After a stroke, many people can't open or close one hand and need months of finger exercise at home. A consumer health brand wants a hand rehabilitation robotic glove set, made under contract. It holds a powered glove for each hand, a light glove for each healthy hand, and a table-top control unit. The powered glove must both close and open the hand. The user must be able to rest any finger, and to let the healthy hand lead the exercise.

Users often have weak sight and one working hand, so the setting must be readable at a glance. If power fails, the glove must let go of the hand. A smaller size will follow and should reuse the tooling of the moving parts.

The maker moulds plastics and sews cloth goods. Its machines for hollow ware don't run polyurethane, and its sewing machines are ordinary flat-bed ones.

| Need | Target or limit |
|---|---|
| Volume | 20,000 sets a year |
| Factory cost | 35 US dollars a set |
| Hand length; forearm behind the wrist | 160 to 180 mm; up to 180 mm round |
| Bend, all joints of a digit | long fingers 180°, little finger 160°, thumb 90° |
| Load at each fingertip | 0.15 kg |
| Time to close | 4 s or less |
| Mass | powered glove 200 g, whole set 1 kg |
| Control unit, plugs out | 165 x 115 x 70 mm |
| Hand to control unit | at least 0.9 m |
| Supply | 7.4 V battery, 7 W, 2 h a charge |
| Brand's charger | 9.6 V, 0.5 A, 5.5 x 2.1 mm plug |
| Plastics on the glove | phthalate-free |

## Design

## What a finger asks of the drive

The fingertip load is 1.5 N. On a long finger it acts 96 mm from the knuckle, so the drive must give 0.14 N m with the finger straight. The wearer's joints lie about 11 mm under the glove's back. In a 200° fist that back must grow by 11 mm x 3.49 = 38 mm.

| Choice | Alternative | Why it loses |
|---|---|---|
| Air bellows on each digit | Motor-driven tendons | 10 mm from the joint, a tendon pulls 14 N and loads the weak joint; opening needs a second one |
| Bellows | Flat bladders | They go limp under suction and can't open the hand |
| One air line with a hand stopcock for each digit | A solenoid valve for each digit | Five coils at 1.4 W use the whole 7 W before the pump runs; ten valves a set also hurt the cost |
| Pleated strip under the bellows | Flat elastic strip | It would stretch by some 60 %; at about 5 MPa on 7.2 mm² it pulls 36 N, more than the bellows pushes |

## Bellows above, pleats below

The folds run from 9.4 to 17 mm across with a 0.5 mm wall, so the effective diameter is 12.2 mm. At 120 kPa the thrust is 117 mm² x 0.12 MPa = 14 N. It acts 11.7 mm above the strip.

A group of four folds holds 35 mm of wall in a 9 mm span. If one group takes all 62° of a fingertip joint about the strip, its top needs 9 + 20.2 x 1.08 = 31 mm. With the pleats under it fully open as well it needs 38 mm, and the wall must stretch by about a tenth. The wall flexes far at each stroke and must be soft and rubbery. Polyurethane is ruled out by the maker's machines, so I take phthalate-free soft PVC of 85 Shore A.

Between clips, two pleats in the TPU strip unfold by 7.4 mm. A fist shared over seven gaps needs about 5.5 mm of each.

| Digit | Joint ranges | Needed at the root joint, straight | Given about the strip / the wearer's joint |
|---|---|---|---|
| Index, middle, ring | 74 + 64 + 62° | 0.14 N m | 0.16 / 0.32 N m |
| Little | 60 + 62 + 58° | 0.12 N m | 0.16 / 0.32 N m |
| Thumb | 55 + 45° | 0.07 N m | 0.16 / 0.32 N m |

Suction of 55 kPa pulls with 6.4 N, or 0.15 N m about the wearer's joint.

## A kit of lengths for two hand sizes

One-piece bellows would need three moulds and one bond a digit, but a second size would need new moulds. I build digits from pieces of one, two or three fold groups: four kinds of bellows and five of strip. The thumb and little finger already use the same kit as the long fingers, apart from the thumb's longer root strip. The price is 19 bonded laps a glove. Each is 6 mm long and about 158 mm², and carries 16 N at 135 kPa, or 0.1 MPa.

## Sewing before the hard parts go on

A flat-bed machine can't stitch around tall clips. The strips are therefore sewn on bare, through flat seat floors. Clips, tip cap and root block then snap in with barbed pegs. Whether they can be prised out unharmed, to change a digit's bonded bellows, is to be tested. Each seam between a digit's cloth panels lies under a seat.

## Four stopcocks side by side

The manifold on the wrist is 64 x 33 x 18 mm, and its base runs on under four stopcocks at 17.2 mm pitch. Their 22 mm levers overlap when shut, so each tail lies 1.6 mm above its nose. A lever passes the next hub by 17.2 - 11 - 5 = 1.2 mm. The thumb's stopcock hangs between its two tubes, on the thumb side of the wrist.

A greased acetal stem, 0.07 mm tight, seals in a soft LDPE barrel without a separate seal ring.

A plain two-way stopcock would trap the air of a finger shut off while bent, and hold it so without power. The stem therefore has a 1 mm side bore and the barrel a 1 mm hole in its flank, half of it above the manifold's cheek. With the lever shut, the side bore meets the digit's port and the main bore meets the hole: the digit vents to the room, and the supply stays closed. With the lever open, both are covered.

## The control unit

One bought diaphragm pump and two three-way valves serve both gloves. With both valves on, room air is pumped in; with both off, the pump empties the glove. Without power, air under pressure leaves the glove through the pump, but the pump's one-way valves let none back into a glove under suction. A pressure sensor ends each stroke, and a relief valve opens at 125 kPa. A rocker switch cuts pump and valves whatever the controller does.

The pump takes 3.7 W, the valves 2.8 W and the electronics about 0.4 W: 6.9 W. The bought two-cell pack holds 7.4 V x 2.2 Ah = 16.3 Wh.

A single digit, 36 x 69 mm, takes up 69 of the face's 100 mm of height, with three touch keys beside it. Each mirror glove has a palm pocket; one 56 x 13 mm button on a plug-in lead moves to whichever is worn.

Each glove has its own 6 x 4 mm polyurethane hose and latching plug; the unit's sockets close themselves. Inside, soft silicone tubes take their tight turns at moulded elbows. Leads are 130 mm or longer, so they can be plugged in with the front open.

## Materials and processes

| Pieces | Material | Process and what it asks |
|---|---|---|
| Bellows | soft PVC | blow-moulded; the blow pin sizes the bonded bore |
| Strips | TPU | injection-moulded with pleats folded, parted at the sewn face |
| Clips, caps, root blocks | PP | injection-moulded; the clip parts in its middle, so its waist and barbs need no slide |
| Manifold base, distributor and lid, tees, elbows | PP | injection-moulded; barbs parted through their axes |
| Root fittings, manifold cover, housing, clamp, light mask | ABS | injection-moulded with draft |
| Stopcock body; plug and retainer | LDPE; acetal | injection-moulded, with a side core for each vent hole; both sealing diameters held to ±0.02 mm |
| Lens and diffuser; label | PC | injection-moulded; die-cut |
| Glove cloth | fabric | die-cut and sewn; fingertip stalls shaped on a last |
| Pads and tapes | foam | die-cut |
| Board; touch springs | FR4; spring steel | machine-placed; coiled |

At 20,000 sets a year, moulds and steel-rule dies are worth their price.

## Order of assembly and service

1. Sew wrap, backing, cuff and strap; tack on panels and strips; add stalls and loops, and sew on the manifold base.
2. Bond each digit's bellows and root fitting, leak-test them, then snap on clips, cap and block.
3. Lay the distributor in the manifold, screw on the cover, then push in stopcocks and tubes.
4. In the unit, fit sockets, pump, valves, air lines, switch and battery. Plug in the leads, close the front and drive four screws.

The manifold's screws lie under a peel-off label. A glove unplugs at its hose.

## Check against the brief

The changes asked for below, thinner bellows walls and pleats, a bleed in the feed line, a lever detent, thicker cheeks and a longer button lead, are still missing from the model that follows, and its release waits for all.

| Target | Verdict |
|---|---|
| Volume | Not shown: the processes suit it, but 760,000 bonded laps a year need stations and cycle times worked out |
| 35 dollars | Not costed; two solenoids instead of ten and the shared tools serve it; to be priced before release |
| Hand and forearm | Length met at 180 mm, with 182 mm of room from wrist crease to middle fingertip; a 160 mm hand ends 22 mm short of that, so its fit is to be tested. Forearm met: a 235 mm cuff laps by about 49 mm at 180 mm girth |
| Bend | Laid out for 200°, 180° and 100°; to be tested on hands |
| 0.15 kg at the fingertip | Met straight: 0.32 / 0.096 = 3.3 N. Missed in a full fist: folds, pleats and cloth take an estimated 0.25 N m, leaving 0.07 N m, or about 1.0 N at 67 mm from the knuckle. Thinner bellows walls and pleats must bring the 0.25 down to 0.32 - 1.5 x 0.067 = 0.22 N m; how thin is to be tested, and may cost fatigue life |
| 4 s | 0.19 L at 4.2 L/min takes 2.7 s, but the pump stalls at 150 kPa and gives little at 120 kPa. Its curve must show the 2.9 L/min mean that 4 s asks, or a stronger pump is needed; to be tested |
| Mass | Glove about 170 g, set budget 816 g and perhaps 900 g as built; to be weighed |
| Unit size | Met: about 147 x 104 x 63 mm over sockets, switch, keys and feet, within 165 x 115 x 70 mm |
| 0.9 m | Met for the powered hand: hose of about 1.1 m. Missed for the healthy one: the button's lead is drawn about 0.3 m long and must be lengthened |
| 7.4 V, 7 W, 2 h | Met at the nominal 7.4 V with a new pack: 6.9 W, 16.3 / 6.9 = 2.4 h. Just after a charge, at 8.4 V, the draw would be above 7 W, so the controller pulses pump and valves down to a mean of 7.4 V; draw and run time to be tested, and the valves held at less current if it exceeds 7 W |
| Charger | Plug met by a matching socket; diode and charging circuit must drop under 9.6 - 8.4 = 1.2 V, to be worked out |
| Phthalate-free | Met for the PVC by its grade; other plastics to be certified |
| Letting go without power | Met with the lever shut, as the digit vents through its own stopcock, and with the lever open for a digit under pressure, which vents through the control unit. Missed for a lever left midway, which a detent must prevent. Missed too for a digit under suction with its lever open: the pump's one-way valves keep room air out, and up to 0.15 N m holds the finger straight until the lever is shut or the hose unplugged. A small bleed from the feed line to the room must let the air in; its size is to be tested against the pump's flow. The seal of barrel and stem is to be tested |
| Rest any finger; healthy hand leads | Met by five stopcocks and the palm button |
| Readable setting | To be tested with users |
| Reuse for a smaller size | The actuators' moulds serve in 16 mm steps; their fit to the smaller hand's joints isn't shown until the buyer gives its sizes. Cloth needs new dies |

Weak spots:

- A fingertip joint bent 62° asks 11.9 mm of the strip, but its own gap gives 7.4 mm, so neighbouring gaps must share, or the pleats be lengthened.
- The stem's fit loses pressure as the LDPE creeps; it must be tested aged, and gain a seal ring if it leaks.
- A lever left between about 37° and 62° of its 90° turn closes every port, and traps the digit's air until it is moved.
- A lever forced hard against its stop can overload the 1.4 mm cheeks that hold its stopcock, so they must be thickened.
- The fatigue life of the folds is untested; the strokes of months of exercise must be run first.
- A very stiff hand may resist the suction. Opening it isn't shown: users' hands must be measured, and a pump with deeper suction chosen if 0.15 N m is too little.

design.py (build123d, millimetres) builds the pieces and their assembly, and ends with product, the parts list, where each made piece names the folder of its shop programs. Its other words: bodies: what moves as one, the first standing still; joins: how the copies of a body hold; joints: a tree, each at 0 in the pose drawn; stops: copies that meet at the end of a range; cables: drawn only; order: each copy with the way it comes from, and how far; show: about six seconds of the product at work; stands: false if it is held, hung or bolted down; slings: cloth or cord fast to two bodies; yearly: how many are made in a year; spec: the ratings, loads, sizes and flows of such a product; drives: what moves each axis; tools: tool points with their payload. Part 1 of 3:

FILE: design.py
import math

from build123d import *


DRAFT = 0.6
PLAY, FIT = 0.1, 0.25  # a side: small and large moulded fits

# ---- Digits: Y runs to the fingertip from the middle of the root band, Z leaves the back of the cloth
PITCH = 16  # a band and a group of folds
BAND, CLIP_L = 7, 6.8
AXIS = 12  # air line above the cloth
# The back of the hand and each of the wearer's joints have a bellows, a strip and a cloth of their own, shared among the digits. Each laps into the next under a clip
LINK = 2 * PITCH
JOINT_AT = PITCH / 2
FOLDS, FOLD_D, CREST_R, ROOT_R = 4, 17, 0.8, 0.3
FOLD_PITCH = (PITCH - BAND) / FOLDS
SKIN, NECK_D = 0.5, 9.4
LAP, BOND = 6, 0.02  # a spigot is solvent-bonded into the cuff of the next bellows, whose bore the blow pin sizes; the bond line
CUFF_END, SPIGOT_D = BAND / 2 - LAP, NECK_D - 2 * (SKIN + BOND)
THROAT_D, THROAT, KNOB_END, KNOB_R = 6.6, (-2.2, 0.2), 4.2, 2  # the shut end is a knob that lies behind a rib of the tip cap
CLIP_HALF, WAIST = 7.8, 0.8  # a neck is pushed into its seat through a waist of that share of its diameter
CLIP_TOP, CLIP_PLATE, CLIP_WEB, CLIP_FOOT = 7.4, (6.9, 4.8), 6.2, -3.6  # a plate (half width, underside) on two webs, which stand on wider feet
CAP_TOP = [(2.2, 7.6), (5.8, 6.2), (CLIP_HALF, 2.9)]
BLOCK_TOP = [(7.2, 8.6), (CLIP_HALF, 8)]
DIMPLE_D, DIMPLE_DEEP, DIMPLE_X = 2, 0.25, 2.6
CAP_END, BLOCK_END, BLOCK_WALL, BLOCK_ROOF = 6.5, -12.5, 3, 6.6
CAP_ROOM, BLOCK_ROOM = (THROAT[1] - 2 * PLAY, KNOB_END + 2 * PLAY), (BLOCK_END + BLOCK_WALL, CLIP_L / 2 - BLOCK_WALL)  # from, to
# Clips, tip cap and root block snap into the strip after it is sewn on: barbed pegs pass through slots into recesses under it
PEG_X, PEG_T, CATCH, RECESS_H, FOOT_Z = 6.35, 1.2, 0.7, 1.6, 3
CLIP_PEGS, CAP_PEGS, BLOCK_PEGS = [(-2, 2)], [(-2.7, CAP_ROOM[0]), (CAP_ROOM[1], CAP_END - 0.2)], [(BLOCK_END + 0.2, BLOCK_ROOM[0]), (BLOCK_ROOM[1], CLIP_L / 2 - 0.2)]  # each row from, to
FITTING_D, FITTING_END, FLANGE_D = 7, -14, 9.2
# A strip is a row of seats. Each is tacked to the cloth through the middle of its flat floor, 9.7 mm wide, while the strip is still bare
TAB_H, TAB_OUT, TAB_L, TAB_END, SADDLE = 4.4, 9.5, 7.4, 1.6, (7, 1.4)
TONGUE = (7.2, 6, 1.4)  # a strip starts in a rebate under the last seat of the one before, and is tacked with it
PLEATS, PLEAT_W, PLEAT_T, PLEAT_H, PLEAT_R, PLEAT_LEAN = 2, 12, 0.6, 3.2, 0.5, 87
BEND_LINE = PLEAT_T / 2  # the strip carries the bellows' thrust, and the empty digit bends about it

# ---- Air lines: outside, bore
BRANCH, HOSE = (5, 3), (6, 4)
BARB_L, BARB_CONE, SWELL = 6.5, 3.5, 0.35
COLLAR_D = 5.2
FITTING_BORE = (BRANCH[0], BRANCH[1] - 0.3)  # the root fitting's barb has a thicker wall, for ABS
ELBOW_ARM, ELBOW_BARB = 2.7, 5  # the soft tubes in the pump unit turn by elbows
ELBOW_TUBE_L = BARB_L + ELBOW_BARB + 0.2
ELBOW_REACH = ELBOW_TUBE_L + ELBOW_ARM  # from the root of a nozzle to the corner

# ---- Stopcock: Y along the air, Z through the lever
BARREL_D, BARREL_LOW, BARREL_TOP, VALVE_NECK = 9.4, -5, 6.5, 5.2
BARREL_R = 1.5  # below its barbs the barrel is square, and stands between two cheeks of the manifold
# The greased stem seals by its fit in the soft LDPE barrel, at 1 MPa, and turns with 0.02 to 0.05 N m; both diameters are precision moulded, to 0.02 each way.
# The retainer is welded on against the stem's shoulder and only keeps it in
STEM_D, STEM_TIGHT, END_PLAY = 5.6, 0.07, 0.15
RETAINER_Z = BARREL_LOW - END_PLAY
LUG_H, LUG_ANGLE, VALVE_TURN = 3, 30, 90
LUGS = [turn - LUG_ANGLE / 2 for turn in (0, 180)]
HUB_D, HUB_HOLE, LEVER_W, LEVER_LOW, LEVER_TOP = 10, 4.6, 4, 7.6, 13.4
WING_GAP = 1.6  # the lever's tail lies higher than its nose, so that shut neighbours pass over each other
LEVER_MID = (LEVER_LOW + LEVER_TOP) / 2
LEVER_L = 22
STUB_D, RETAINER_D, RETAINER_T, PORT_D, PORT_REACH, PLUG_FLOOR = 4, 8.6, 2, 1.9, 3.5, 2.6
BLEED_D = 1  # when shut, the stem's side bore meets the digit's port and its main bore a hole in the barrel, so that the digit vents to the room

# ---- Manifold: Y toward the fingers
MANIFOLD_W, MANIFOLD_L, MANIFOLD_H, MANIFOLD_WALL = 64, 33, 18, 1.8
MANIFOLD_R = (3.5, 11)  # finger edge, wrist edge
VALVE_PITCH, VALVE_Y, INLET_X = 17.2, 23, 17
CRADLE_END, CHEEK, BASE_T, BASE_RIB = 27, 1.4, 1.2, 1.1  # the base runs on under the four stopcocks and takes their torque
VALVE_XS = [(k - 1.5) * VALVE_PITCH for k in range(4)]
MANIFOLD_SCREWS = [(-VALVE_PITCH, 6), (VALVE_PITCH, 6)]  # under the label, which peels off
LABEL_EDGE, LABEL_T, SEAT_T = 2.2, 0.5, 1.5
RAIL_L, RAIL_W, RAIL_H, RAIL_Y, RAIL_WALL = 59, 8.4, 8, -5.5, 1.4
INLET_Y = -17.5

# ---- Cloth of the right glove: the origin is on the back of the wrist, Y toward the fingers
CLOTH, THIN, TAPE, RING_SEAM, SEAM = 2, 1.5, 0.5, 0.3, 0.02
HAND_DEEP = 36.5
# Size L, for hands of 160 to 180 mm: the wrist's crease lies 40 mm ahead of the origin, and the cuff closes round the forearm behind it
CUFF_W, CUFF_X, CUFF_FROM, CUFF_TO = 60, 1, -4, 11
CUFF_TAIL, CUFF_HOOK = 60, 15
FINGER_W, TIP_L, LITTLE_TIP_L, STALL_WALL, LOOP_L = 24, 36.5, 32, 7.5, 30.5
FINGERS = {"index": (-22, 83, 14), "middle": (-1.1, 91.5, 6), "ring": (22.5, 80.5, 0)}  # x, y, splay toward the thumb
LITTLE = (44.5, 69, -8)
THUMB_FOLD, THUMB_ROLL, THUMB_R, THUMB_FACET, THUMB_BLUE = (-43.3, 60.3, 33.5), 60, 6, 22, 6
SIDE_FOLD, SIDE_ROLL, SIDE_R, SIDE_FACET = (31, 60, -14), 12, 20, 7
BORDER = [(33.5, 82), (14, 88), (-13, 90), (-30, 74)]  # seam of wrap and backing
PANELS = {  # length; half widths: thumb side and far side at the root, then at the end
    "Index knuckle panel": (3 * PITCH, 12, 12.2, 12, 15.3), "Index middle panel": (LINK, 12, 15.3, 12, 12),
    "Knuckle panel": (3 * PITCH, 12.2, 12.2, 14.8, 14.8), "Middle panel": (LINK, 14.8, 14.8, 12, 12),
    "Little knuckle panel": (LINK, 11, 11, 12, 12), "Plain panel": (LINK, 12, 12, 12, 12)}
STRAP_W, STRAP_X, STRAP_FROM, STRAP_TO, STRAP_R, STRAP_TURN = 24, -25.5, -40, 26, 6, 140
PAD_W, PAD_L, PAD_AT, HOOK_T = 13, 25, 9, 1
GUARD_W, GUARD_L = 27, 10
ARM_FROM, ARM_STEP = -95, 22
ARM = [(-2, 72, 48), (0, 66, 43), (1, 61, 39), (2, 57, 35), (2, 53, 32), (3, 52, 30), (6, 57, 29), (9, 60, 25), (10, 48, 14)]  # x, width, depth

# ---- Mirror glove, lying flat: Y up from the cuff, Z out of the palm
MITT_LOW, MITT_TOP, MITT_PEAK, MITT_HALF, MITT_LEAN, MITT_R = 5.5, 126, 130, 36, 2.5, 5
MITT_DEEP = 2 * (MITT_R + THIN)
SLOT_PITCH, SLOT_W, SLOT_Y = 26.5, 9, 110
SLEEVE_AT, SLEEVE_D, SLEEVE_L, SLEEVE_TILT, SLEEVE_SWING, SLEEVE_T = (26.5, 44), 21, 50, 55, 21, 1
POCKET_AT, POCKET_W, POCKET_HEM, POCKET_TOP = (2, 74), 72, 3, 14
BUTTON = (56, 13, 3.4)

# ---- Pump unit: Z from the back to the face
UNIT_W, UNIT_H, UNIT_D, UNIT_R, WALL = 140, 100, 60, 25, 2
SPLIT, STEP, SHELL_DRAFT, BACK_R, LIP_H, LIP_SEAT = 48, 0.5, 2, 5, 2, 0.75
RIM, RIM_CHAMFER, LENS_T, LENS_TAPE_T = 5, 1.5, 1.5, 0.5
LENS_Z = UNIT_D - LENS_T
TAPE_Z = LENS_Z - LENS_TAPE_T
DECK_Z = TAPE_Z - WALL
DIGIT_W, DIGIT_H, BAR_W, BAR_L, POST_W, POST_L = 36, 69, 4, 32, 3.4, 24.5
KEYS = [(48.5, k * 23.5) for k in (1, 0, -1)]
KEY_D, KEY_RISE, KEY_MOAT = 12.5, 1.2, 0.4
MASK_WALL, DIFFUSER_T, SPRING_D, SPRING_WIRE = 1.5, 1, 9, 0.4
BOARD_W, BOARD_H, BOARD_T, BOARD_Z, BOARD_NOTCH = 110, 74, 1.6, 48, (48.5, 29)
BOARD_SCREWS = [(x, y) for x in (-41, 36) for y in (-31, 31)]
CASE_SCREWS, WELL_TOP = [(x, y) for x in (-53.5, 53.5) for y in (-33.5, 33.5)], 40
AIR_Z, PUMP_Y, PUMP_X, NOZZLE_Y = 17, 24, -20, 5
PUMP_D, PUMP_L, MOTOR_D, MOTOR_L, FOAM_T, FOAM_L = 27, 34, 24.4, 31, 2, 28  # 370 size
ROW_Y, SOLENOID = -15, (20, 15, 13)  # the two valves lie in a row; coil frame
SOLENOID_HEAD = 8
TEE_ARM, TEE_PITCH, FEED_X = 4.5, 24, 3.5  # the tees stand one short tube apart
VALVE_TUBE_L = TEE_PITCH - 2 * TEE_ARM
SOLENOID_XS = (FEED_X - TEE_ARM - VALVE_TUBE_L - SOLENOID[0] - SOLENOID_HEAD / 2, FEED_X + TEE_ARM + VALVE_TUBE_L + SOLENOID_HEAD / 2)  # suction, pressure
CLAMP_Z, CLAMP_X, CLAMP_W = AIR_Z + SOLENOID[2] / 2, 21, 12
CLAMP_SCREWS = [(CLAMP_X, -3.5), (CLAMP_X, 41.3), (-28, -3.5)]
CRADLE_XS, STOP_TOP, STOP_GAP = (17, 25, 39), 12, 0.6  # two cradles lie under the clamp; end stops of pump and valves
HEAD_PAD, HEAD_PAD_X = (8, 14), -14.5  # foam under the pump's head
BATTERY, BATTERY_Y, BATTERY_RIB_Y = (68, 18.5, 37), -35, -39.2  # two 18650 cells
RIB, BOSS_D = 1.3, 5.8
VENTS, VENT_PITCH, VENT_W, VENT_L = 5, 4, 1.6, 14  # room air for the pump
# In use the unit lies on its back. The sockets are in its left wall, as (y, z), and the switch in its top wall, as (x, z)
SOCKETS_AT = {1: (ROW_Y + TEE_PITCH, 33), -1: (ROW_Y, 33)}  # one for each glove
CHARGE_AT, MIRROR_AT, SWITCH_AT, SWITCH_HOLE = (16, 14), (-2, 14), (-33, 34), (19.2, 12.9)  # 5.5 x 2.1 barrel socket, 3.5 mm jack, 21 x 15 rocker switch
SOCKET_THREAD, SOCKET_IN, SOCKET_OUT, SOCKET_D, SOCKET_BORE, PLUG_GRIP = 10, 10, 8, 15, 7, 11  # quick coupling with M10 x 1 panel thread
LATCH, LATCH_DEEP = (-4.5, -3.5), 0.4  # its latch lies in a groove of the plug
SENSOR, RELIEF = (10, 9, 6), (10, 16)
# Leads that would do harm in each other's header have plugs that don't fit there; pump and valves, all switched 7.4 V loads, share one
SERIES = {"XH": ("XH-A", "XHP", 2.5, 5.8, 2.4, 7, 9.8), "EH": ("EH-A", "EHR", 2.5, 3.8, 2.5, 6, 8.1),  # JST: header, plug, pitch, width, ends, height, mated height
          "PH": ("PH-K", "PHR", 2, 4.5, 1.9, 6, 8), "ZH": ("ZR", "ZHR", 1.5, 3.5, 1.5, 4.5, 5.6)}
PLUGS = {"Battery": ("XH", 3), "Charge": ("XH", 2), "Switch": ("EH", 2), "Three-way": ("PH", 3), "Two-way": ("PH", 2), "Button": ("ZH", 2)}  # series, ways
HEADERS = {"Battery": (-49, -3, "Battery"), "Charge": (-48, 20, "Charge"), "Switch": (-48, -23, "Switch"), "Suction valve": (-28, -2, "Two-way"), "Pump": (37, 22, "Two-way"),
           "Pressure valve": (37, -13, "Two-way"), "Sensor": (37, -2, "Three-way"), "Mirror": (37, 9, "Button")}  # x, y, plug
WIRE_PITCH = 1.3
FEET = [(x, y) for x in (-44, 44) for y in (-37, 37)]

# ---- Where the things of the set are
UPRIGHT = Rot(90, 0, 0)
GLOVES = {1: Pos(214, 8, 259) * Rot(0, 0, -10) * Rot(98, 0, 1), -1: Pos(-208, 29, 277) * Rot(0, 0, 10) * Rot(98, 0, 0)}
MITTS = {1: Pos(189, -4, 0) * UPRIGHT, -1: Pos(-182, -4, 0) * UPRIGHT}
UNIT = Pos(-8, -232, 264) * Rot(0, 0, -19) * UPRIGHT * Pos(0, 0, -UNIT_D)
MANIFOLD = Pos(15.5, 6, 0) * Rot(0, 0, -7)
THUMB_VALVE = Pos(-46.5, 11, -7) * Rot(0, 0, 2) * Rot(0, -90, 0)


def sin(degrees):
    return math.sin(math.radians(degrees))


def cos(degrees):
    return math.cos(math.radians(degrees))


def spot(place, x=0, y=0, z=0):
    return (place * Pos(x, y, z)).position


def way(place, x=0, y=0, z=0):
    return spot(place, x, y, z) - spot(place)


def turned(x, y, angle):
    return Pos(x, y) * Rot(0, 0, angle)


def wall_in(z):
    """How far the shell's outside lies inside the rim's outline at that height."""
    return STEP + (SPLIT - z) * math.tan(math.radians(SHELL_DRAFT))


def left_wall(y, z):
    """On the outside of the pump unit's left wall, with X pointing in."""
    return Pos(wall_in(z) - UNIT_W / 2, y, z) * Rot(0, -SHELL_DRAFT, 0)


INWARD, OUTWARD = Rot(0, 90, 0), Rot(0, -90, 0)  # turn Z through that wall
SWITCH = Pos(SWITCH_AT[0], UNIT_H / 2 - wall_in(SWITCH_AT[1]), SWITCH_AT[1]) * Rot(-90 - SHELL_DRAFT, 0, 0)


def both_sides(half):
    """A closed outline from its right half, given from the top down."""
    return [(-x, z) for x, z in half] + half[::-1]


def prism(points, plane, length, taper=0):
    with BuildPart() as part:
        with BuildSketch(plane):
            Polygon(*points, align=None)
        extrude(amount=length, taper=taper)
    return part.part


def spun(points, place=Location()):
    """A solid of revolution about Y, from (radius, y) points."""
    with BuildPart() as part:
        with BuildSketch():
            Polygon(*points, align=None)
        revolve(axis=Axis.Y)
    return part.part.moved(place)


def post(d, at, z0, z1, draft=DRAFT):
    """A round boss or core pin from z0 to its free end at z1, where it has the diameter d."""
    with BuildPart() as part:
        with BuildSketch(Plane.XY.offset(z0)):
            with Locations(at):
                Circle(d / 2 + abs(z1 - z0) * sin(draft))
        extrude(amount=z1 - z0, taper=draft)
    return part.part


def rib(length, width, at, z0, z1):
    """A drafted rib or blade from its root at z0 to z1."""
    with BuildPart() as part:
        with BuildSketch(Plane.XY.offset(z0)):
            with Locations(at):
                Rectangle(length, width)
        extrude(amount=z1 - z0, taper=DRAFT)
    return part.part


def left(right):
    with BuildPart() as part:
        add(right)
        mirror(about=Plane.YZ, mode=Mode.REPLACE)
    return part.part


# ======== Actuators

def fold_arcs(middle, inset):
    """The arcs of one group of folds, as (radius, y) points; inset is 0 on the outside and the skin on the inside."""
    root, crest, half = NECK_D / 2 + ROOT_R, FOLD_D / 2 - CREST_R, FOLD_PITCH / 2
    lean = math.degrees(math.acos((CREST_R + ROOT_R) / math.hypot(half, crest - root)) - math.atan2(crest - root, half))
    arc = lambda r, y, radius, a, b: [(r + radius * sin(turn), y + radius * cos(turn)) for turn in (a, (a + b) / 2, b)]
    ys = [middle + (k - (FOLDS - 1) / 2) * FOLD_PITCH for k in range(FOLDS)]
    arcs = [arc(root, ys[0] - half, ROOT_R + inset, -90, -lean)]
    for y in ys:
        arcs += [arc(crest, y, CREST_R - inset, 180 - lean, lean), arc(root, y + half, ROOT_R + inset, 180 + lean, 270 if y == ys[-1] else 360 - lean)]
    return arcs


def bellows_form(groups, shut, inset=0, spout=0):
    """The outer shape, or with inset the air in it: a cuff, the folds, and a spigot or the knob. spout is what is trimmed off each open end."""
    end, neck = groups * PITCH, NECK_D / 2 - inset
    if shut:
        throat, (near, far) = THROAT_D / 2 - inset, THROAT
        tip = [(neck, near - inset), (throat, near - inset), (throat, far + inset), (neck, far + inset), (neck, KNOB_END - inset), (0, KNOB_END - inset)]
    else:
        spigot, back = SPIGOT_D / 2 - inset, inset / 4
        tip = [(neck, 0.2 - BAND / 2 - back), (spigot, CUFF_END - back), (spigot, BAND / 2 + spout), (0, BAND / 2 + spout)]
    with BuildPart() as part:
        with BuildSketch():
            with BuildLine():
                here = mouth = (neck, CUFF_END - spout)
                for arc in [arc for k in range(groups) for arc in fold_arcs((k + 0.5) * PITCH, inset)]:
                    if math.dist(here, arc[0]) > 0.01:
                        Line(here, arc[0])
                    ThreePointArc(*arc)
                    here = arc[-1]
                Polyline(here, *[(r, end + y) for r, y in tip], (0, mouth[1]), mouth)
            make_face()
            if shut:
                fillet(vertices().group_by(Axis.Y)[-1].sort_by(Axis.X)[-1], KNOB_R - inset)
        revolve(axis=Axis.Y)
    return part.part


BELLOWS = {"Root bellows": (1, False), "Short bellows": (2, False), "Long bellows": (3, False), "Tip bellows": (1, True)}  # groups of folds, shut end


def bellows(name):
    """The blow moulder runs no polyurethane, so it is blown in soft PVC of the same hardness, 85 Shore A"""
    with BuildPart() as part:
        add(bellows_form(*BELLOWS[name]))
        add(bellows_form(*BELLOWS[name], SKIN, 1), mode=Mode.SUBTRACT)
    return part.part


def make_root_bellows():
    return bellows("Root bellows")


def make_long_bellows():
    return bellows("Long bellows")


def make_short_bellows():
    return bellows("Short bellows")


def make_tip_bellows():
    return bellows("Tip bellows")


SOLE, LEDGE = FOOT_Z - AXIS, RECESS_H - AXIS  # of clip, cap and block, and of their barbs, from the air line


def pegs(rows):
    """Each has a barb on both sides, with a lead-in of 30 degrees."""
    half = [(PEG_T / 2, SOLE + 0.5), (PEG_T / 2, LEDGE), (PEG_T / 2 + CATCH, LEDGE), (PEG_T / 2 + CATCH, LEDGE - 0.2), (PEG_T / 2 - 0.05, PLAY - AXIS)]
    return [prism(both_sides(half), Plane.XZ.offset(-y1), y1 - y0).moved(Pos(x, 0)) for x in (-PEG_X, PEG_X) for y0, y1 in rows]


def stirrup(top, y0, y1, rows):
    """The body of a cap or block on its rows of pegs."""
    with BuildPart() as part:
        add(rib(2 * CLIP_HALF, y1 - y0, (0, (y0 + y1) / 2), SOLE, top[0][1]))
        add(prism(both_sides(top + [(CLIP_HALF + 1, SOLE)]), Plane.XZ.offset(-y1), y1 - y0), mode=Mode.INTERSECT)
        add(pegs(rows))
    return part.part


def arch_section(d, waist=False):
    """A seat for a neck of that diameter. It is open below, so that it drops over the neck from above, or snaps over it."""
    r = d / 2 + PLAY / 2
    x = WAIST * d / 2 if waist else r
    z = -math.sqrt(r * r - x * x)
    side = [(x, z), *[(r + PLAY, z - 3)] * waist, (r + PLAY * waist - SOLE * sin(DRAFT) * (not waist), SOLE)]
    with BuildSketch() as sketch:
        with BuildLine():
            Polyline(*both_sides(side))
            ThreePointArc((x, z), (0, r), (-x, z))
        make_face()
    return sketch.sketch


def arch(d, y0, y1, waist=False):
    with BuildPart() as part:
        with BuildSketch(Plane.XZ.offset(-y1)):
            add(arch_section(d, waist))
        extrude(amount=y1 - y0)
    return part.part


def dimples():
    return [post(DIMPLE_D * 0.6, (x, 0), CLIP_TOP + DIMPLE_DEEP, CLIP_TOP - DIMPLE_DEEP, 50) for x in (-DIMPLE_X, DIMPLE_X)]


def make_clip():
    plate, under = CLIP_PLATE
    side = [(plate - 0.8, CLIP_TOP), (plate, CLIP_TOP - 0.8), (plate, under), (CLIP_WEB, under - 0.5), (CLIP_WEB, CLIP_FOOT + 1.2), (CLIP_HALF, CLIP_FOOT), (CLIP_HALF, SOLE)]
    with BuildPart() as part:
        with BuildSketch(Plane.XZ):
            Polygon(*both_sides(side), align=None)
            add(arch_section(NECK_D, waist=True), mode=Mode.SUBTRACT)
        extrude(amount=CLIP_L / 2, both=True, taper=DRAFT)
        add(pegs(CLIP_PEGS))
        add(dimples(), mode=Mode.SUBTRACT)
    return part.part


def cap_seats(y0=-BAND):
    """They snap over the last neck and the throat; the rib round the throat stands 1.3 mm inside the knob's rim."""
    near, far = THROAT
    return [arch(NECK_D, y0, near + 2 * PLAY, waist=True), arch(THROAT_D, y0, far, waist=True)]


def cap_room():
    """The chamber of the knob."""
    y0, y1 = CAP_ROOM
    with BuildPart() as part:
        add(arch(NECK_D, y0, y1))
        add(rib(2 * NECK_D, y1 - y0, (0, (y0 + y1) / 2), SOLE, NECK_D), mode=Mode.INTERSECT)
    return part.part


def make_tip_cap():
    with BuildPart() as part:
        add(stirrup(CAP_TOP, -CLIP_L / 2, CAP_END, CAP_PEGS))
        add([*cap_seats(), cap_room()], mode=Mode.SUBTRACT)
    return part.part


def block_room():
    """The window across the block."""
    y0, y1 = BLOCK_ROOM
    with BuildPart() as part:
        add(rib(2 * CLIP_HALF + 2, y1 - y0, (0, (y0 + y1) / 2), SOLE, BLOCK_ROOF))
        fillet(part.edges().group_by(Axis.Z)[-1].filter_by(Axis.X), 1)
    return part.part


def block_seats(beyond=1):
    """For the fitting in the rear wall, and for the first cuff in the front wall."""
    y0, y1 = BLOCK_ROOM
    return [arch(FITTING_D, BLOCK_END - beyond, y0 + 1), arch(NECK_D, y1 - 1, CLIP_L / 2 + beyond)]


def make_root_block():
    with BuildPart() as part:
        add(stirrup(BLOCK_TOP, BLOCK_END, CLIP_L / 2, BLOCK_PEGS))
        add([block_room(), *block_seats()], mode=Mode.SUBTRACT)
    return part.part


def barb_line(y, size, length):
    """(radius, y) of a barb for that tube, from its root at y."""
    r, tip = size[1] / 2, y + length
    return [(r + 0.2, y), (r + 0.2, tip - BARB_CONE), (r + 0.4, tip - BARB_CONE), (r + 0.1, tip), (0, tip)]


def barb(neck, size, place, d=COLLAR_D, start=0, length=BARB_L):
    return spun([(0, start), (d / 2, start), (d / 2, neck), *barb_line(neck, size, length)], place)


def passage(neck, size, place, start=0, length=BARB_L):
    """The bore of a barb, as its core pin."""
    r, tip = size[1] / 2 - 0.6, neck + length
    return spun([(0, start), (r - (tip - start) * sin(DRAFT), start), (r, tip), (0, tip)], place)


BACKWARD = Rot(0, 0, 180)


def fitting_mouth():
    return spun([(0, -11), (1.6, -11), (2.4, -8), (2.7, CUFF_END), (2.9, BAND / 2), (0, BAND / 2)])


def make_root_fitting():
    """Its spigot is bonded into the first cuff. The rear wall of the block stands between its shoulder and its collar."""
    r, flange, neck, shoulder, collar = SPIGOT_D / 2, FLANGE_D / 2, FITTING_D / 2, BLOCK_END + BLOCK_WALL + 2 * PLAY, BLOCK_END - PLAY
    with BuildPart() as part:
        add(spun([(0, BAND / 2), (r - 0.3, BAND / 2), (r, BAND / 2 - 0.5), (r, CUFF_END), (flange, CUFF_END), (flange, shoulder), (neck, shoulder), (neck, collar), (flange, collar),
                  (flange, FITTING_END + 0.4), (flange - 0.4, FITTING_END), (0, FITTING_END)]))
        add(barb(-FITTING_END, BRANCH, BACKWARD, start=-FITTING_END - 1))
        add([fitting_mouth(), passage(-FITTING_END, FITTING_BORE, BACKWARD, 11)], mode=Mode.SUBTRACT)
    return part.part


SEATS = {  # of a strip: its pad from and to; its rows of pegs
    "block": (BLOCK_END - TAB_END, TAB_L / 2, BLOCK_PEGS), "clip": (-TAB_L / 2, TAB_L / 2, CLIP_PEGS), "cap": (-TAB_L / 2, CAP_END + TAB_END, CAP_PEGS)}
SADDLES = [(BLOCK_END + BLOCK_WALL / 2, FITTING_D), ((CLIP_L - BLOCK_WALL) / 2, NECK_D)]  # under the walls of the block, each with the neck that it bears
STRIPS = {"Long root strip": ("block", "clip", "clip"), "Short root strip": ("block", "clip"), "Knuckle strip": ("tongue", "clip", "clip", "clip"),
          "Link strip": ("tongue", "clip", "clip"), "Tip strip": ("tongue", "cap")}  # what it has at each band


def seats_of(name):
    return [(k * PITCH, seat) for k, seat in enumerate(STRIPS[name]) if seat in SEATS]


def pleats(name):
    """One pleated web under each group of folds."""
    mid = PLEAT_R + PLEAT_T / 2
    leg = (PLEAT_H - PLEAT_T - 2 * mid * (1 - cos(PLEAT_LEAN))) / sin(PLEAT_LEAN)
    flat = (PITCH - TAB_L) / 2 - PLEATS * (2 * mid * sin(PLEAT_LEAN) + leg * cos(PLEAT_LEAN))
    pleat = [(-PLEAT_LEAN, PLEAT_R), leg, (2 * PLEAT_LEAN, PLEAT_R), leg, (-PLEAT_LEAN, PLEAT_R)]
    web = band([flat, *pleat * PLEATS, flat], PLEAT_T, PLEAT_W)
    return [Pos(0, k * PITCH + TAB_L / 2, PLEAT_T) * Rot(0, 0, 90) * web for k in range(len(STRIPS[name]) - 1)]


def strip_hollows(name):
    """The slot of each peg, the recess for its barbs, and the rebate for the next strip."""
    (width, length, t), (end, last) = TONGUE, seats_of(name)[-1]
    rows = [(y + y0, y + y1) for y, seat in seats_of(name) for y0, y1 in SEATS[seat][2]]
    hollows = [rib(wide + PLAY, y1 - y0 + PLAY, (x, (y0 + y1) / 2), 0, top)
               for y0, y1 in rows for x in (-PEG_X, PEG_X) for wide, top in ((PEG_T + PLAY, FOOT_Z), (PEG_T + 2 * (CATCH + PLAY), RECESS_H))]
    return hollows + [rib(width + 2 * PLAY, length + 2 * PLAY, (0, end + (TAB_L - length) / 2), 0, t)] * (last == "clip")


def strip(name):
    inner = CLIP_HALF + PLAY
    with BuildPart() as part:
        for y, seat in seats_of(name):
            start, end = (y + offset for offset in SEATS[seat][:2])
            with BuildSketch(Plane.XZ.offset(-end)):
                Polygon(*both_sides([(inner, FOOT_Z), (inner, TAB_H - 0.4), (inner + 0.4, TAB_H), (TAB_OUT - 0.5, TAB_H), (TAB_OUT - 0.1, TAB_H - 0.4), (TAB_OUT, 0)]), align=None)
            extrude(amount=end - start)
        add(pleats(name))
        if seat == "cap":  # its socket is shut at the fingertip
            add(rib(2 * inner + 1, TAB_END - PLAY, (0, end - (TAB_END - PLAY) / 2), FOOT_Z, TAB_H))
        if STRIPS[name][0] == "tongue":
            add(rib(TONGUE[0], TONGUE[1] + PLAY, (0, (TAB_L - TONGUE[1] + PLAY) / 2), 0, TONGUE[2]))
        else:
            for y, d in SADDLES:
                add(rib(*SADDLE, (0, y), FOOT_Z, AXIS - d / 2 + 0.8))
                add(spun([(0, y - 1), (d / 2 + PLAY / 2, y - 1), (d / 2 + PLAY / 2, y + 1), (0, y + 1)], Pos(0, 0, AXIS)), mode=Mode.SUBTRACT)
        add(strip_hollows(name), mode=Mode.SUBTRACT)
    return part.part


def make_long_root_strip():
    return strip("Long root strip")


def make_short_root_strip():
    return strip("Short root strip")


def make_knuckle_strip():
    return strip("Knuckle strip")


def make_link_strip():
    return strip("Link strip")


def make_tip_strip():
    return strip("Tip strip")


# ======== Stopcocks and manifold

def sector(r0, r1, start, angle, z0, z1):
    with BuildPart() as part:
        with BuildSketch(Plane.XZ.rotated((0, 0, start))):
            Polygon((r0, z0), (r1, z0), (r1, z1), (r0, z1), align=None)
        revolve(axis=Axis.Z, revolution_arc=angle)
    return part.part


VALVE_PORTS = [Location(), BACKWARD]


def stem_r(z):
    return STEM_D / 2 + z * sin(DRAFT)


def barrel_bore():
    r = lambda z: stem_r(z) - STEM_TIGHT / 2
    return spun([(0, BARREL_LOW), (r(BARREL_LOW), BARREL_LOW), (r(BARREL_TOP), BARREL_TOP - 0.5), (r(BARREL_TOP) + 0.3, BARREL_TOP), (0, BARREL_TOP)], UPRIGHT)


def make_valve_body():
    with BuildPart() as part:
        with BuildSketch():
            RectangleRounded(BARREL_D, BARREL_D, BARREL_R)
        extrude(amount=BARREL_LOW, taper=1)
        with BuildSketch():
            Circle(BARREL_D / 2 - PLAY / 2)
        extrude(amount=BARREL_TOP, taper=1)
        add([barb(VALVE_NECK, BRANCH, port) for port in VALVE_PORTS])
        add(barrel_bore(), mode=Mode.SUBTRACT)
        add([passage(VALVE_NECK, BRANCH, port, 1) for port in VALVE_PORTS], mode=Mode.SUBTRACT)
        add(post(BLEED_D, (0, 0), BARREL_D / 2 + 1, 1).moved(OUTWARD), mode=Mode.SUBTRACT)
        add([sector(2, BARREL_D, start, LUG_ANGLE + VALVE_TURN, BARREL_TOP - LUG_H, LEVER_LOW) for start in LUGS], mode=Mode.SUBTRACT)
    return part.part


def plug_port():
    return post(PORT_D, (0, 0), PORT_REACH, -PORT_REACH).moved(UPRIGHT)


def wing(side):
    """The nose of the lever, or its tail; each is drafted from the face that looks toward the other."""
    start, end = LEVER_MID - side * WING_GAP / 2, LEVER_LOW if side > 0 else LEVER_TOP
    with BuildPart() as part:
        with BuildSketch(Plane.XY.offset(start)):
            with Locations((0, side * LEVER_L / 4)):
                SlotOverall(LEVER_L / 2, LEVER_W, rotation=90)
        extrude(amount=end - start, taper=2)
    return part.part


def make_valve_plug():
    hub, rim, stub, end = BARREL_TOP + END_PLAY, HUB_D / 2, STUB_D / 2, RETAINER_Z - RETAINER_T
    with BuildPart() as part:
        add(spun([(0, end), (stub - 0.3, end), (stub, end + 0.3), (stub, RETAINER_Z), (stem_r(RETAINER_Z) - 0.3, RETAINER_Z), (stem_r(RETAINER_Z + 0.5), RETAINER_Z + 0.5), (stem_r(hub), hub),
                  (rim - 0.2, hub), (rim, LEVER_MID), (rim - 0.1, LEVER_TOP), (0, LEVER_TOP)], UPRIGHT))
        add([wing(1), wing(-1)])
        add([sector(2, BARREL_D / 2 - 0.2, start, LUG_ANGLE, hub - LUG_H, hub) for start in LUGS])
        add([post(HUB_HOLE, (0, 0), LEVER_TOP, LEVER_LOW + 0.5, 2), post(3, (0, 0), LEVER_LOW + 0.5, PLUG_FLOOR, 1), post(1.8, (0, 0), end, -PLUG_FLOOR, 1), plug_port(),
             post(BLEED_D, (0, 0), PORT_REACH, 0).moved(INWARD)], mode=Mode.SUBTRACT)
    return part.part


def make_valve_retainer():
    with BuildPart() as part:
        with BuildSketch():
            Circle(RETAINER_D / 2)
            Circle(STUB_D / 2, mode=Mode.SUBTRACT)
        extrude(amount=RETAINER_T)
        chamfer(part.edges().group_by(Axis.Z)[-1], 0.3)
    return part.part


def manifold_outline(inset):
    with BuildSketch() as sketch:
        Rectangle(MANIFOLD_W - 2 * inset, MANIFOLD_L - 2 * inset)
        fillet(sketch.vertices().group_by(Axis.Y)[-1], MANIFOLD_R[0] - inset)
        fillet(sketch.vertices().group_by(Axis.Y)[0], MANIFOLD_R[1] - inset)
    return sketch.sketch


def manifold_block(inset, z):
    """From the joint of base and cover, which lies at the air line, to z."""
    with BuildPart() as part:
        with BuildSketch(Plane.XY.offset(AXIS)):
            add(manifold_outline(inset))
        extrude(amount=z - AXIS, taper=1)
    return part.part


def manifold_ports():
    ports = [(x, 1, BRANCH[0] / 2 + SWELL + PLAY) for x in VALVE_XS] + [(x, -1, COLLAR_D / 2 + PLAY) for x in (-INLET_X, INLET_X)]
    return [spun([(0, -4), (r, -4), (r, 4), (0, 4)], Pos(x, side * MANIFOLD_L / 2, AXIS)) for x, side, r in ports]


def cradle_pockets():
    """One for each stopcock, open toward the fingers, and a hollow between each two."""
    wide = BARREL_D + PLAY
    pockets = [(x, wide) for x in VALVE_XS] + [(x + VALVE_PITCH / 2, VALVE_PITCH - wide - 2 * CHEEK) for x in VALVE_XS[:-1]]
    with BuildPart() as part:
        for x, width in pockets:
            with BuildSketch(Plane.XY.offset(AXIS)):
                with Locations((x, MANIFOLD_L / 2)):
                    Rectangle(width, CRADLE_END - MANIFOLD_L / 2 + 1, align=(Align.CENTER, Align.MIN))
            extrude(amount=BASE_T - AXIS, taper=1)
    return part.part


def make_manifold_base():
    with BuildPart() as part:
        with BuildSketch(Plane.XY.offset(AXIS)):
            add(manifold_outline(0))
            Rectangle(MANIFOLD_W, CRADLE_END, align=(Align.CENTER, Align.MIN))
        extrude(amount=-AXIS, taper=1)
        add([manifold_block(MANIFOLD_WALL, BASE_T), cradle_pockets()], mode=Mode.SUBTRACT)  # a thin floor, to be sewn through
        for x in VALVE_XS:  # a rest under each stopcock
            add(rib(BASE_RIB, RETAINER_D - 2, (x, VALVE_Y), BASE_T, AXIS + RETAINER_Z - RETAINER_T - FIT))
        # The distributor lies on two ribs, between stops that take the push of the hose and of the stopcocks
        front, rear, wall = RAIL_Y + RAIL_W / 2, RAIL_Y - RAIL_W / 2, MANIFOLD_WALL / 2 - MANIFOLD_L / 2
        for x, y in MANIFOLD_SCREWS:
            add([post(4.8, (x, y), BASE_T, AXIS), rib(BASE_RIB + 0.2, y - front, (x, (y + front) / 2), BASE_T, AXIS)])
            add(post(1.7, (x, y), AXIS, BASE_T + 0.5), mode=Mode.SUBTRACT)
            add([rib(BASE_RIB, RAIL_W + 1, (x / 2, RAIL_Y), BASE_T, AXIS - RAIL_H / 2), rib(BASE_RIB + 0.2, rear - wall, (x / 2, (rear + wall) / 2), BASE_T, AXIS)])
        add(manifold_ports(), mode=Mode.SUBTRACT)
    return part.part


def make_manifold_cover():
    ceiling = MANIFOLD_H - LABEL_T - SEAT_T
    with BuildPart() as part:
        add(manifold_block(0, MANIFOLD_H))
        fillet(part.edges().group_by(Axis.Z)[-1], 1)
        add(manifold_block(MANIFOLD_WALL, ceiling), mode=Mode.SUBTRACT)
        with BuildSketch(Plane.XY.offset(MANIFOLD_H)):
            add(manifold_outline(LABEL_EDGE - 0.2))
        extrude(amount=-LABEL_T, mode=Mode.SUBTRACT)
        for at in MANIFOLD_SCREWS:
            add(post(7.2, at, ceiling, AXIS))
            add([post(4.7, at, MANIFOLD_H, AXIS + SEAT_T), post(2.4, at, MANIFOLD_H, AXIS)], mode=Mode.SUBTRACT)
        add(manifold_ports(), mode=Mode.SUBTRACT)
    return part.part


def make_label():
    with BuildPart() as part:
        extrude(manifold_outline(LABEL_EDGE), LABEL_T)
    return part.part


RAIL_TOP = RAIL_H / 2 - 1
RAIL_PORTS = ([(RAIL_W / 2 + 0.8, BRANCH, Pos(x, 0)) for x in VALVE_XS]
              + [(RAIL_Y - INLET_Y, size, Pos(x, 0) * BACKWARD) for x, size in ((-INLET_X, BRANCH), (INLET_X, HOSE))])  # neck, tube, place


def rail_channel(inset=RAIL_WALL):
    with BuildPart() as part:
        with BuildSketch(Plane.XY.offset(RAIL_TOP)):
            RectangleRounded(RAIL_L - 2 * inset, RAIL_W - 2 * inset, 2.4 - inset)
        extrude(amount=inset - RAIL_H / 2 - RAIL_TOP, taper=1)
    return part.part


def make_distributor():
    with BuildPart() as part:
        for end in (-RAIL_H / 2, RAIL_TOP):
            with BuildSketch():
                RectangleRounded(RAIL_L, RAIL_W, 1.4)
            extrude(amount=end, taper=1)
        add([barb(neck, size, place, start=2) for neck, size, place in RAIL_PORTS])
        add(rail_channel(), mode=Mode.SUBTRACT)
        add([passage(neck, size, place, 2) for neck, size, place in RAIL_PORTS], mode=Mode.SUBTRACT)
    return part.part


def make_distributor_lid():
    with BuildPart() as part:
        with BuildSketch():
            RectangleRounded(RAIL_L - PLAY, RAIL_W - PLAY, 1.4)
        extrude(amount=RAIL_H / 2 - RAIL_TOP)
        with BuildSketch():  # the step locates it; its shear joint is drawn as it is after welding
            RectangleRounded(RAIL_L - 2 * RAIL_WALL - 0.04, RAIL_W - 2 * RAIL_WALL - 0.04, 1)
        extrude(amount=-0.8, taper=2)
    return part.part


TEE_PORTS = [Rot(0, 0, angle) for angle in (0, 90, -90)]


def make_tee():
    with BuildPart() as part:
        add(barb(TEE_ARM, BRANCH, TEE_PORTS[0], BRANCH[0] - 0.6))
        add([barb(TEE_ARM, BRANCH, port, BRANCH[0]) for port in TEE_PORTS[1:]])
        add([passage(TEE_ARM, BRANCH, port) for port in TEE_PORTS[1:]], mode=Mode.SUBTRACT)
        add(passage(TEE_ARM, (BRANCH[0], BRANCH[1] - 0.1), TEE_PORTS[0]), mode=Mode.SUBTRACT)
    return part.part


ELBOW_PORTS = [(Rot(0, 0, -90), BRANCH, -1), (Location(), (BRANCH[0], BRANCH[1] - 0.1), 0)]  # along X and along Y: place, bore, where the passage starts


def make_elbow():
    with BuildPart() as part:
        add(barb(ELBOW_ARM, BRANCH, ELBOW_PORTS[0][0], BRANCH[0] - 0.2, -BRANCH[0] / 2, ELBOW_BARB))
        add(barb(ELBOW_ARM, BRANCH, ELBOW_PORTS[1][0], BRANCH[0] - 0.6, 0, ELBOW_BARB))
        add([passage(ELBOW_ARM, size, port, start, ELBOW_BARB) for port, size, start in ELBOW_PORTS], mode=Mode.SUBTRACT)
    return part.part


# ======== Cloth

def zones(section, t):
    """Walks the middle of a cloth that starts along +X with its outer face on z = 0. A number in section is a straight run, a pair is
    (angle, inside radius) of a fold toward -Z. Gives each run, and each quarter of a fold, as stations (flat length, x, z, heading)."""
    w, x, z, a, out = 0, 0, -t / 2, 0, []
    for step in section:
        if isinstance(step, tuple):
            angle, r = step[0], math.copysign(step[1] + t / 2, step[0])
            parts = math.ceil(abs(angle) / 90)
            for k in range(parts):
                turns = [angle * (k + i / 6) / parts for i in range(7)]
                out.append([(w + r * math.radians(d), x + r * (sin(a + d) - sin(a)), z + r * (cos(a + d) - cos(a)), a + d) for d in turns])
        else:
            out.append([(w, x, z, a), (w + step, x + step * cos(a), z - step * sin(a), a)])
        w, x, z, a = out[-1][-1]
    return out


def reach(place, x, z, plane):
    """How far along its Y a station of a folded cloth lies from the plane that trims it."""
    return (plane.origin - spot(place, x, 0, z)).dot(plane.z_dir) / way(place, y=1).dot(plane.z_dir)


def folded(section, t, place, ends):
    """A cloth folded along section and trimmed, square to its faces, by two planes."""
    with BuildPart() as part:
        for zone in zones(section, t):
            cuts = []
            for _, x, z, a in zone:
                y0, y1 = (reach(place, x, z, plane) for plane in ends)
                corners = [spot(place, x + k * t / 2 * sin(a), y, z + k * t / 2 * cos(a)) for k, y in ((1, y0), (1, y1), (-1, y1), (-1, y0))]
                cuts.append(Face(Wire.make_polygon(corners)))
            loft(cuts, ruled=len(cuts) == 2)
    return part.part


def band(section, t, width):
    """A folded cloth of even width, centred on Y."""
    with BuildPart() as part:
        with BuildSketch(Plane.XZ):
            with BuildLine():
                for zone in zones(section, t):
                    for k in (-1, 1):
                        points = [(x + k * t / 2 * sin(a), z + k * t / 2 * cos(a)) for _, x, z, a in zone]
                        Line(*points) if len(zone) == 2 else ThreePointArc(*points[::3])
                for _, x, z, a in (zones(section, t)[0][0], zone[-1]):
                    Line(*[(x + k * t / 2 * sin(a), z + k * t / 2 * cos(a)) for k in (-1, 1)])
            make_face()
        extrude(amount=width / 2, both=True)
    return part.part


def across(place, y):
    return Plane(spot(place, y=y), z_dir=way(place, y=1))


def fold_ends(wing):
    """Where a wing's first fold leaves the flat."""
    section, t, place, ends = wing
    return [tuple(spot(place, 0, reach(place, 0, -t / 2, plane)))[:2] for plane in ends]


def facet(section, place):
    """The middle of the flat that follows a wing's first fold."""
    (_, x0, z0, a), (_, x1, z1, _) = zones(section, CLOTH)[1]
    return place * Pos((x0 + x1) / 2, 0, (z0 + z1) / 2) * Rot(0, a, 0) * Pos(0, 0, CLOTH / 2)


THUMB_LINE, SIDE_LINE = turned(*THUMB_FOLD), turned(*SIDE_FOLD)
THUMB_TOP = [(THUMB_ROLL, THUMB_R), THUMB_FACET]
THUMB_UNDER = (HAND_DEEP - (THUMB_R + CLOTH) * (1 - cos(THUMB_ROLL)) - THUMB_FACET * sin(THUMB_ROLL)) / (1 + cos(THUMB_ROLL)) - CLOTH
SIDE_TOP = [(SIDE_ROLL, SIDE_R), SIDE_FACET, (90 - SIDE_ROLL, 6)]
SIDE_WALL = HAND_DEEP + HOOK_T + CLOTH + zones(SIDE_TOP, CLOTH)[-1][-1][2] - 14
CUFF_LINE = across(Location(), CUFF_TO)
THUMB_WING = (THUMB_TOP + [(180 - THUMB_ROLL, THUMB_UNDER), 30], CLOTH, THUMB_LINE * BACKWARD, (CUFF_LINE, across(THUMB_LINE, THUMB_BLUE)))
BLUE_WING = (THUMB_TOP, CLOTH, THUMB_LINE * BACKWARD, (across(THUMB_LINE, THUMB_BLUE), across(THUMB_LINE, LINK - SEAM)))


def little_frame():
    flat = facet(SIDE_TOP, SIDE_LINE)
    at = spot(flat.inverse(), *LITTLE[:2], flat.position.Z)
    return flat * turned(at.X, at.Y, LITTLE[2] - SIDE_FOLD[2])


LITTLE_SEAM = Plane(spot(little_frame(), 0, PITCH - SEAM, -CLOTH / 2), z_dir=way(little_frame(), y=1, z=-0.85))  # it runs back toward the palm
SIDE_WING = (SIDE_TOP + [SIDE_WALL, (90, 14 - CLOTH), 38], CLOTH, SIDE_LINE, (CUFF_LINE, LITTLE_SEAM))
KNUCKLE, MIDDLE, TIP = ("Knuckle strip", "Long bellows"), ("Link strip", "Short bellows"), ("Tip strip", "Tip bellows")
DIGITS = {  # place; where its first panel starts; for each joint its name, range, panel, strip and bellows
    "thumb": (facet(THUMB_TOP, THUMB_LINE * BACKWARD) * BACKWARD, LINK, [("MCP", 55, "Plain panel", *MIDDLE), ("IP", 45, "Tip panel", *TIP)]),
    "index": (turned(*FINGERS["index"]), PITCH, [("MCP", 74, "Index knuckle panel", *KNUCKLE), ("PIP", 64, "Index middle panel", *MIDDLE), ("DIP", 62, "Tip panel", *TIP)]),
    **{name: (turned(*FINGERS[name]), PITCH, [("MCP", 74, "Knuckle panel", *KNUCKLE), ("PIP", 64, "Middle panel", *MIDDLE), ("DIP", 62, "Tip panel", *TIP)]) for name in ("middle", "ring")},
    "little": (little_frame(), PITCH, [("MCP", 60, "Little knuckle panel", *MIDDLE), ("PIP", 62, "Plain panel", *MIDDLE), ("DIP", 58, "Little tip panel", *TIP)])}


def wrap_flat():
    thumb, side = fold_ends(THUMB_WING), fold_ends(SIDE_WING)
    return [thumb[0], *side, *BORDER, thumb[1]]


def backing_flat():
    points = [*fold_ends(BLUE_WING)[::-1], *BORDER[::-1]]
    for name in ("ring", "middle", "index"):
        place, seam, links = DIGITS[name]
        near, far = PANELS[links[0][2]][1:3]
        points += [tuple(spot(place, x, seam - SEAM))[:2] for x in (far, -near - PLAY)]
    web = [(-near - PLAY, STRAP_TO + 2), (STRAP_X - STRAP_W / 2, STRAP_TO + 2)]  # beside the index finger, inside the strap's fold
    return points + [tuple(spot(place, *p))[:2] for p in web]


def make_right_wrap():
    with BuildPart() as part:
        add(prism(wrap_flat(), Plane.XY, -CLOTH))
        add([folded(*THUMB_WING), folded(*SIDE_WING)])
    return part.part


def make_left_wrap():
    return left(make_right_wrap())


def make_right_backing():
    with BuildPart() as part:
        add(prism(backing_flat(), Plane.XY, -CLOTH))
        add(folded(*BLUE_WING))
    return part.part


def make_left_backing():
    return left(make_right_backing())


def ring_section(width, depth, t):
    """A flattened ring that starts and ends at its seam."""
    run = width - depth
    return [run / 2 - RING_SEAM, (180, depth / 2 - t), run, (180, depth / 2 - t), run / 2 - RING_SEAM]


STRAP_SLOPE = (HAND_DEEP + HOOK_T + CLOTH - (STRAP_R + CLOTH / 2) * (1 - cos(STRAP_TURN)) - 11 * (1 + cos(STRAP_TURN))) / sin(STRAP_TURN)
POCKET_RAMP = (BUTTON[2] - PLAY - 3 * (1 - cos(45))) / sin(45)
CUFF_R, CUFF_RUN, CUFF_LAP = HAND_DEEP / 2 - CLOTH, CUFF_W - HAND_DEEP, CLOTH + HOOK_T

BANDS = {  # section, thickness, width
    "Cuff": ([(90, CUFF_R), CUFF_RUN, (180, CUFF_R), CUFF_RUN + CUFF_LAP / 2, (180, CUFF_R + CUFF_LAP / 2), CUFF_RUN + CUFF_LAP / 2, (CUFF_TAIL, CUFF_R + CUFF_LAP)], CLOTH, CUFF_TO - CUFF_FROM),
    "Cuff hook": ([CUFF_HOOK, (CUFF_TAIL - 5, CUFF_R + CLOTH)], HOOK_T, PAD_W),
    "Finger loop": ([STALL_WALL, (180, FINGER_W / 2 - THIN), STALL_WALL], THIN, LOOP_L),
    "Palm strap": ([STRAP_TO - STRAP_FROM, (STRAP_TURN, STRAP_R), STRAP_SLOPE, (180 - STRAP_TURN, 10), 30], CLOTH, STRAP_W),
    "Web guard": ([GUARD_L, (110, STRAP_R + CLOTH)], THIN, GUARD_W),
    "Mirror binding": (ring_section(2 * MITT_HALF + MITT_DEEP + 1, MITT_DEEP + 1, CLOTH), CLOTH, MITT_LOW),
    "Mirror gusset": ([MITT_PEAK - SLOT_Y, (180, SLOT_W / 2 - CLOTH), MITT_PEAK - SLOT_Y], CLOTH, MITT_DEEP + 2),
    "Mirror pocket": ([POCKET_HEM, (-45, 1), POCKET_RAMP, (45, 1), POCKET_TOP, (45, 1), POCKET_RAMP, (-45, 1), POCKET_HEM], SLEEVE_T, POCKET_W),
    "Pump foam": ([(350, MOTOR_D / 2)], FOAM_T, FOAM_L)}


def make_cuff():
    return band(*BANDS["Cuff"])


def make_cuff_hook():
    return band(*BANDS["Cuff hook"])


def make_finger_loop():
    return band(*BANDS["Finger loop"])


def make_palm_strap():
    with BuildPart() as part:
        add(band(*BANDS["Palm strap"]))
        with BuildSketch():
            Circle(STRAP_W / 2)
        extrude(amount=-CLOTH)
    return part.part


def make_web_guard():
    return band(*BANDS["Web guard"])


def patch(length, width, t, r):
    with BuildPart() as part:
        with BuildSketch():
            RectangleRounded(length, width, r)
        extrude(amount=t)
    return part.part


def make_strap_pad():
    return patch(PAD_L, PAD_W, TAPE, 3)


def make_hook_patch():
    return patch(PAD_L, PAD_W, HOOK_T, 3)


def panel(name):
    length, a, b, c, d = PANELS[name]
    return prism([(-a, SEAM), (b, SEAM), (d, length - SEAM), (-c, length - SEAM)], Plane.XY, CLOTH)


def make_index_knuckle_panel():
    return panel("Index knuckle panel")


def make_index_middle_panel():
    return panel("Index middle panel")


def make_knuckle_panel():
    return panel("Knuckle panel")


def make_middle_panel():
    return panel("Middle panel")


def make_little_knuckle_panel():
    return panel("Little knuckle panel")


def make_plain_panel():
    return panel("Plain panel")


def tip_panel(length):
    r = FINGER_W / 2
    with BuildPart() as part:
        with BuildSketch():
            Polygon((-r, SEAM), (r, SEAM), (r, length - r), (-r, length - r), align=None)
            with Locations((0, length - r)):
                Circle(r)
        extrude(amount=CLOTH)
    return part.part


def make_tip_panel():
    return tip_panel(TIP_L)


def make_little_tip_panel():
    return tip_panel(LITTLE_TIP_L)


def stall_form(length, inset, past=0):
    """The fingertip that the stall is shaped on; its rim lies at z = 0, and Y = 0 is the middle of its round end."""
    r = FINGER_W / 2 - inset
    with BuildSketch(Plane.XZ) as half:
        with BuildLine():
            Polyline((0, STALL_WALL + r), (0, -past), (r, -past), (r, STALL_WALL))
            CenterArc((0, STALL_WALL), r, 0, 90)
        make_face()
    with BuildPart() as part:
        extrude(half.sketch, length - FINGER_W / 2 - JOINT_AT + past, dir=(0, -1, 0))
        mirror(about=Plane.YZ)
        revolve(half.sketch, Axis.Z, 180)
    return part.part


def stall(length):
    with BuildPart() as part:
        add(stall_form(length, 0))
        add(stall_form(length, THIN, 1), mode=Mode.SUBTRACT)
    return part.part


def make_finger_stall():
    return stall(TIP_L)


def make_little_stall():
    return stall(LITTLE_TIP_L)


def make_right_forearm():
    with BuildPart() as part:
        for k, (x, width, depth) in enumerate(ARM):
            y = ARM_FROM + k * ARM_STEP
            with BuildSketch(Plane.XZ.offset(-y)):
                with Locations((x, -HAND_DEEP / 2 + max(0, y - 35) / 10)):
                    Ellipse(width / 2, depth / 2)
        loft()
    return part.part


def make_left_forearm():
    return left(make_right_forearm())


MITT_ENDS = (across(Location(), MITT_LOW), across(Location(), MITT_TOP))
MITT_WINGS = [([(90, MITT_R)], THIN, turned(side * MITT_HALF, MITT_LOW, 90 - side * (90 + MITT_LEAN)), MITT_ENDS) for side in (1, -1)]
SLEEVE_SEAT = turned(*SLEEVE_AT, SLEEVE_SWING)
SLEEVE = ([(356, SLEEVE_D / 2 - SLEEVE_T)], SLEEVE_T, Location(),
          (Plane((0, 0, -SLEEVE_D / 2), z_dir=(0, cos(SLEEVE_TILT), -sin(SLEEVE_TILT))), across(Location(), SLEEVE_L)))


def mitt_flat(thumb):
    right, other = (fold_ends(wing) for wing in MITT_WINGS)
    shoulder = SLOT_PITCH + SLOT_W / 2
    with BuildSketch() as sketch:
        Polygon(*right, (shoulder, MITT_PEAK), (-shoulder, MITT_PEAK), *other[::-1], align=None)
        with Locations(*[(k * SLOT_PITCH, MITT_PEAK) for k in (-1, 0, 1)]):
            SlotCenterToCenter(2 * (MITT_PEAK - SLOT_Y), SLOT_W, rotation=90, mode=Mode.SUBTRACT)
        if thumb:
            r = SLEEVE_D / 2 - 2 * SLEEVE_T
            with Locations(SLEEVE_SEAT):
                Ellipse(r, r / cos(SLEEVE_TILT), mode=Mode.SUBTRACT)
    return sketch.sketch


def mitt_panel(thumb):
    with BuildPart() as part:
        extrude(mitt_flat(thumb), THIN, dir=(0, 0, -1))
        add([folded(*wing) for wing in MITT_WINGS])
    return part.part


def make_mirror_back():
    return mitt_panel(False)


def make_right_mirror_palm():
    return mitt_panel(True)


def make_left_mirror_palm():
    return left(mitt_panel(True))


def make_mirror_thumb():
    return folded(*SLEEVE)


def make_mirror_binding():
    return band(*BANDS["Mirror binding"])


def make_mirror_gusset():
    return band(*BANDS["Mirror gusset"])


def make_mirror_pocket():
    return band(*BANDS["Mirror pocket"])


def make_palm_button():
    length, width, t = BUTTON
    with BuildPart() as part:
        add(patch(length, width, t, 4))
        fillet(part.edges().group_by(Axis.Z)[-1], 1)
        with Locations((length / 2, 0, t / 2)):
            Cylinder(1.5, 16, rotation=(0, 90, 0))
    return part.part


# ======== Tubes, bought by the metre and cut to length

def tube(size, start, end, via=(), leads=None):
    """A tube between two barbs, each given as a place at its root with Y toward its tip. It swells over both, leaves
    them straight for its two leads, and takes each corner of its way in the widest arc that fits."""
    r, bore, run = size[0] / 2, size[1] / 2, BARB_L + 0.5
    first, last = spot(start, y=run), spot(end, y=run)
    out, back = leads or [0.27 * (last - first).length] * 2
    points = [first, spot(start, y=run + out), *map(Vector, via), spot(end, y=run + back), last]
    with BuildPart() as part:
        with BuildLine() as path:
            here, free = spot(start), first
            for a, b, c in zip(points, points[1:], points[2:]):
                room = 0.98 * min((b - free).length, (c - b).length / (1 if c is last else 2))
                come, go = (b - a).normalized(), (c - b).normalized()
                if come.get_angle(go) > 0.1:
                    Line(here, b - come * room)
                    TangentArc(b - come * room, b + go * room, tangent=come)
                    here = free = b + go * room
            Line(here, spot(end))
        with BuildSketch(across(start, 0)):
            Circle(r)
            Circle(bore, mode=Mode.SUBTRACT)
        sweep(path=path.wire())
        for place in (start, end):
            add(spun([(r - 0.3, 0.3), (r + SWELL, 1.8), (r + SWELL, 4.3), (r - 0.3, run - 0.2)], place))
    return part.part


def bent_tube(points, radius=0):
    with BuildPart() as part:
        with BuildLine() as path:
            FilletPolyline(*points, radius=radius) if radius else Line(*points)
        with BuildSketch(Plane(points[0], z_dir=Vector(points[1]) - Vector(points[0]))):
            Circle(BRANCH[0] / 2)
            Circle(BRANCH[1] / 2, mode=Mode.SUBTRACT)
        sweep(path=path.line)
    return part.part


VALVES = {"thumb": THUMB_VALVE, **{name: MANIFOLD * Pos(x, VALVE_Y, AXIS) for name, x in zip(("index", "middle", "ring", "little"), VALVE_XS)}}
RAIL = MANIFOLD * Pos(0, RAIL_Y, AXIS)
LINK_TUBE_L = VALVE_Y - VALVE_NECK - RAIL_Y - RAIL_PORTS[0][0]


def branch(name):
    return tube(BRANCH, VALVES[name] * Pos(0, VALVE_NECK), DIGITS[name][0] * Pos(0, FITTING_END, AXIS) * BACKWARD, leads=(5.5, 5.5) if name in FINGERS else None)


def make_index_tube():
    return branch("index")


def make_middle_tube():
    return branch("middle")


def make_ring_tube():
    return branch("ring")


def make_right_little_tube():
    return branch("little")


def make_left_little_tube():
    return left(branch("little"))


def make_right_thumb_tube():
    return branch("thumb")


def make_left_thumb_tube():
    return left(branch("thumb"))


def make_right_thumb_loop():
    return tube(BRANCH, THUMB_VALVE * BACKWARD * Pos(0, VALVE_NECK), MANIFOLD * Pos(-INLET_X, INLET_Y, AXIS) * BACKWARD, [(-44, -39, -2), (-24, -49, 4), (-7, -37, 10)], (4, 4))


def make_left_thumb_loop():
    return left(make_right_thumb_loop())
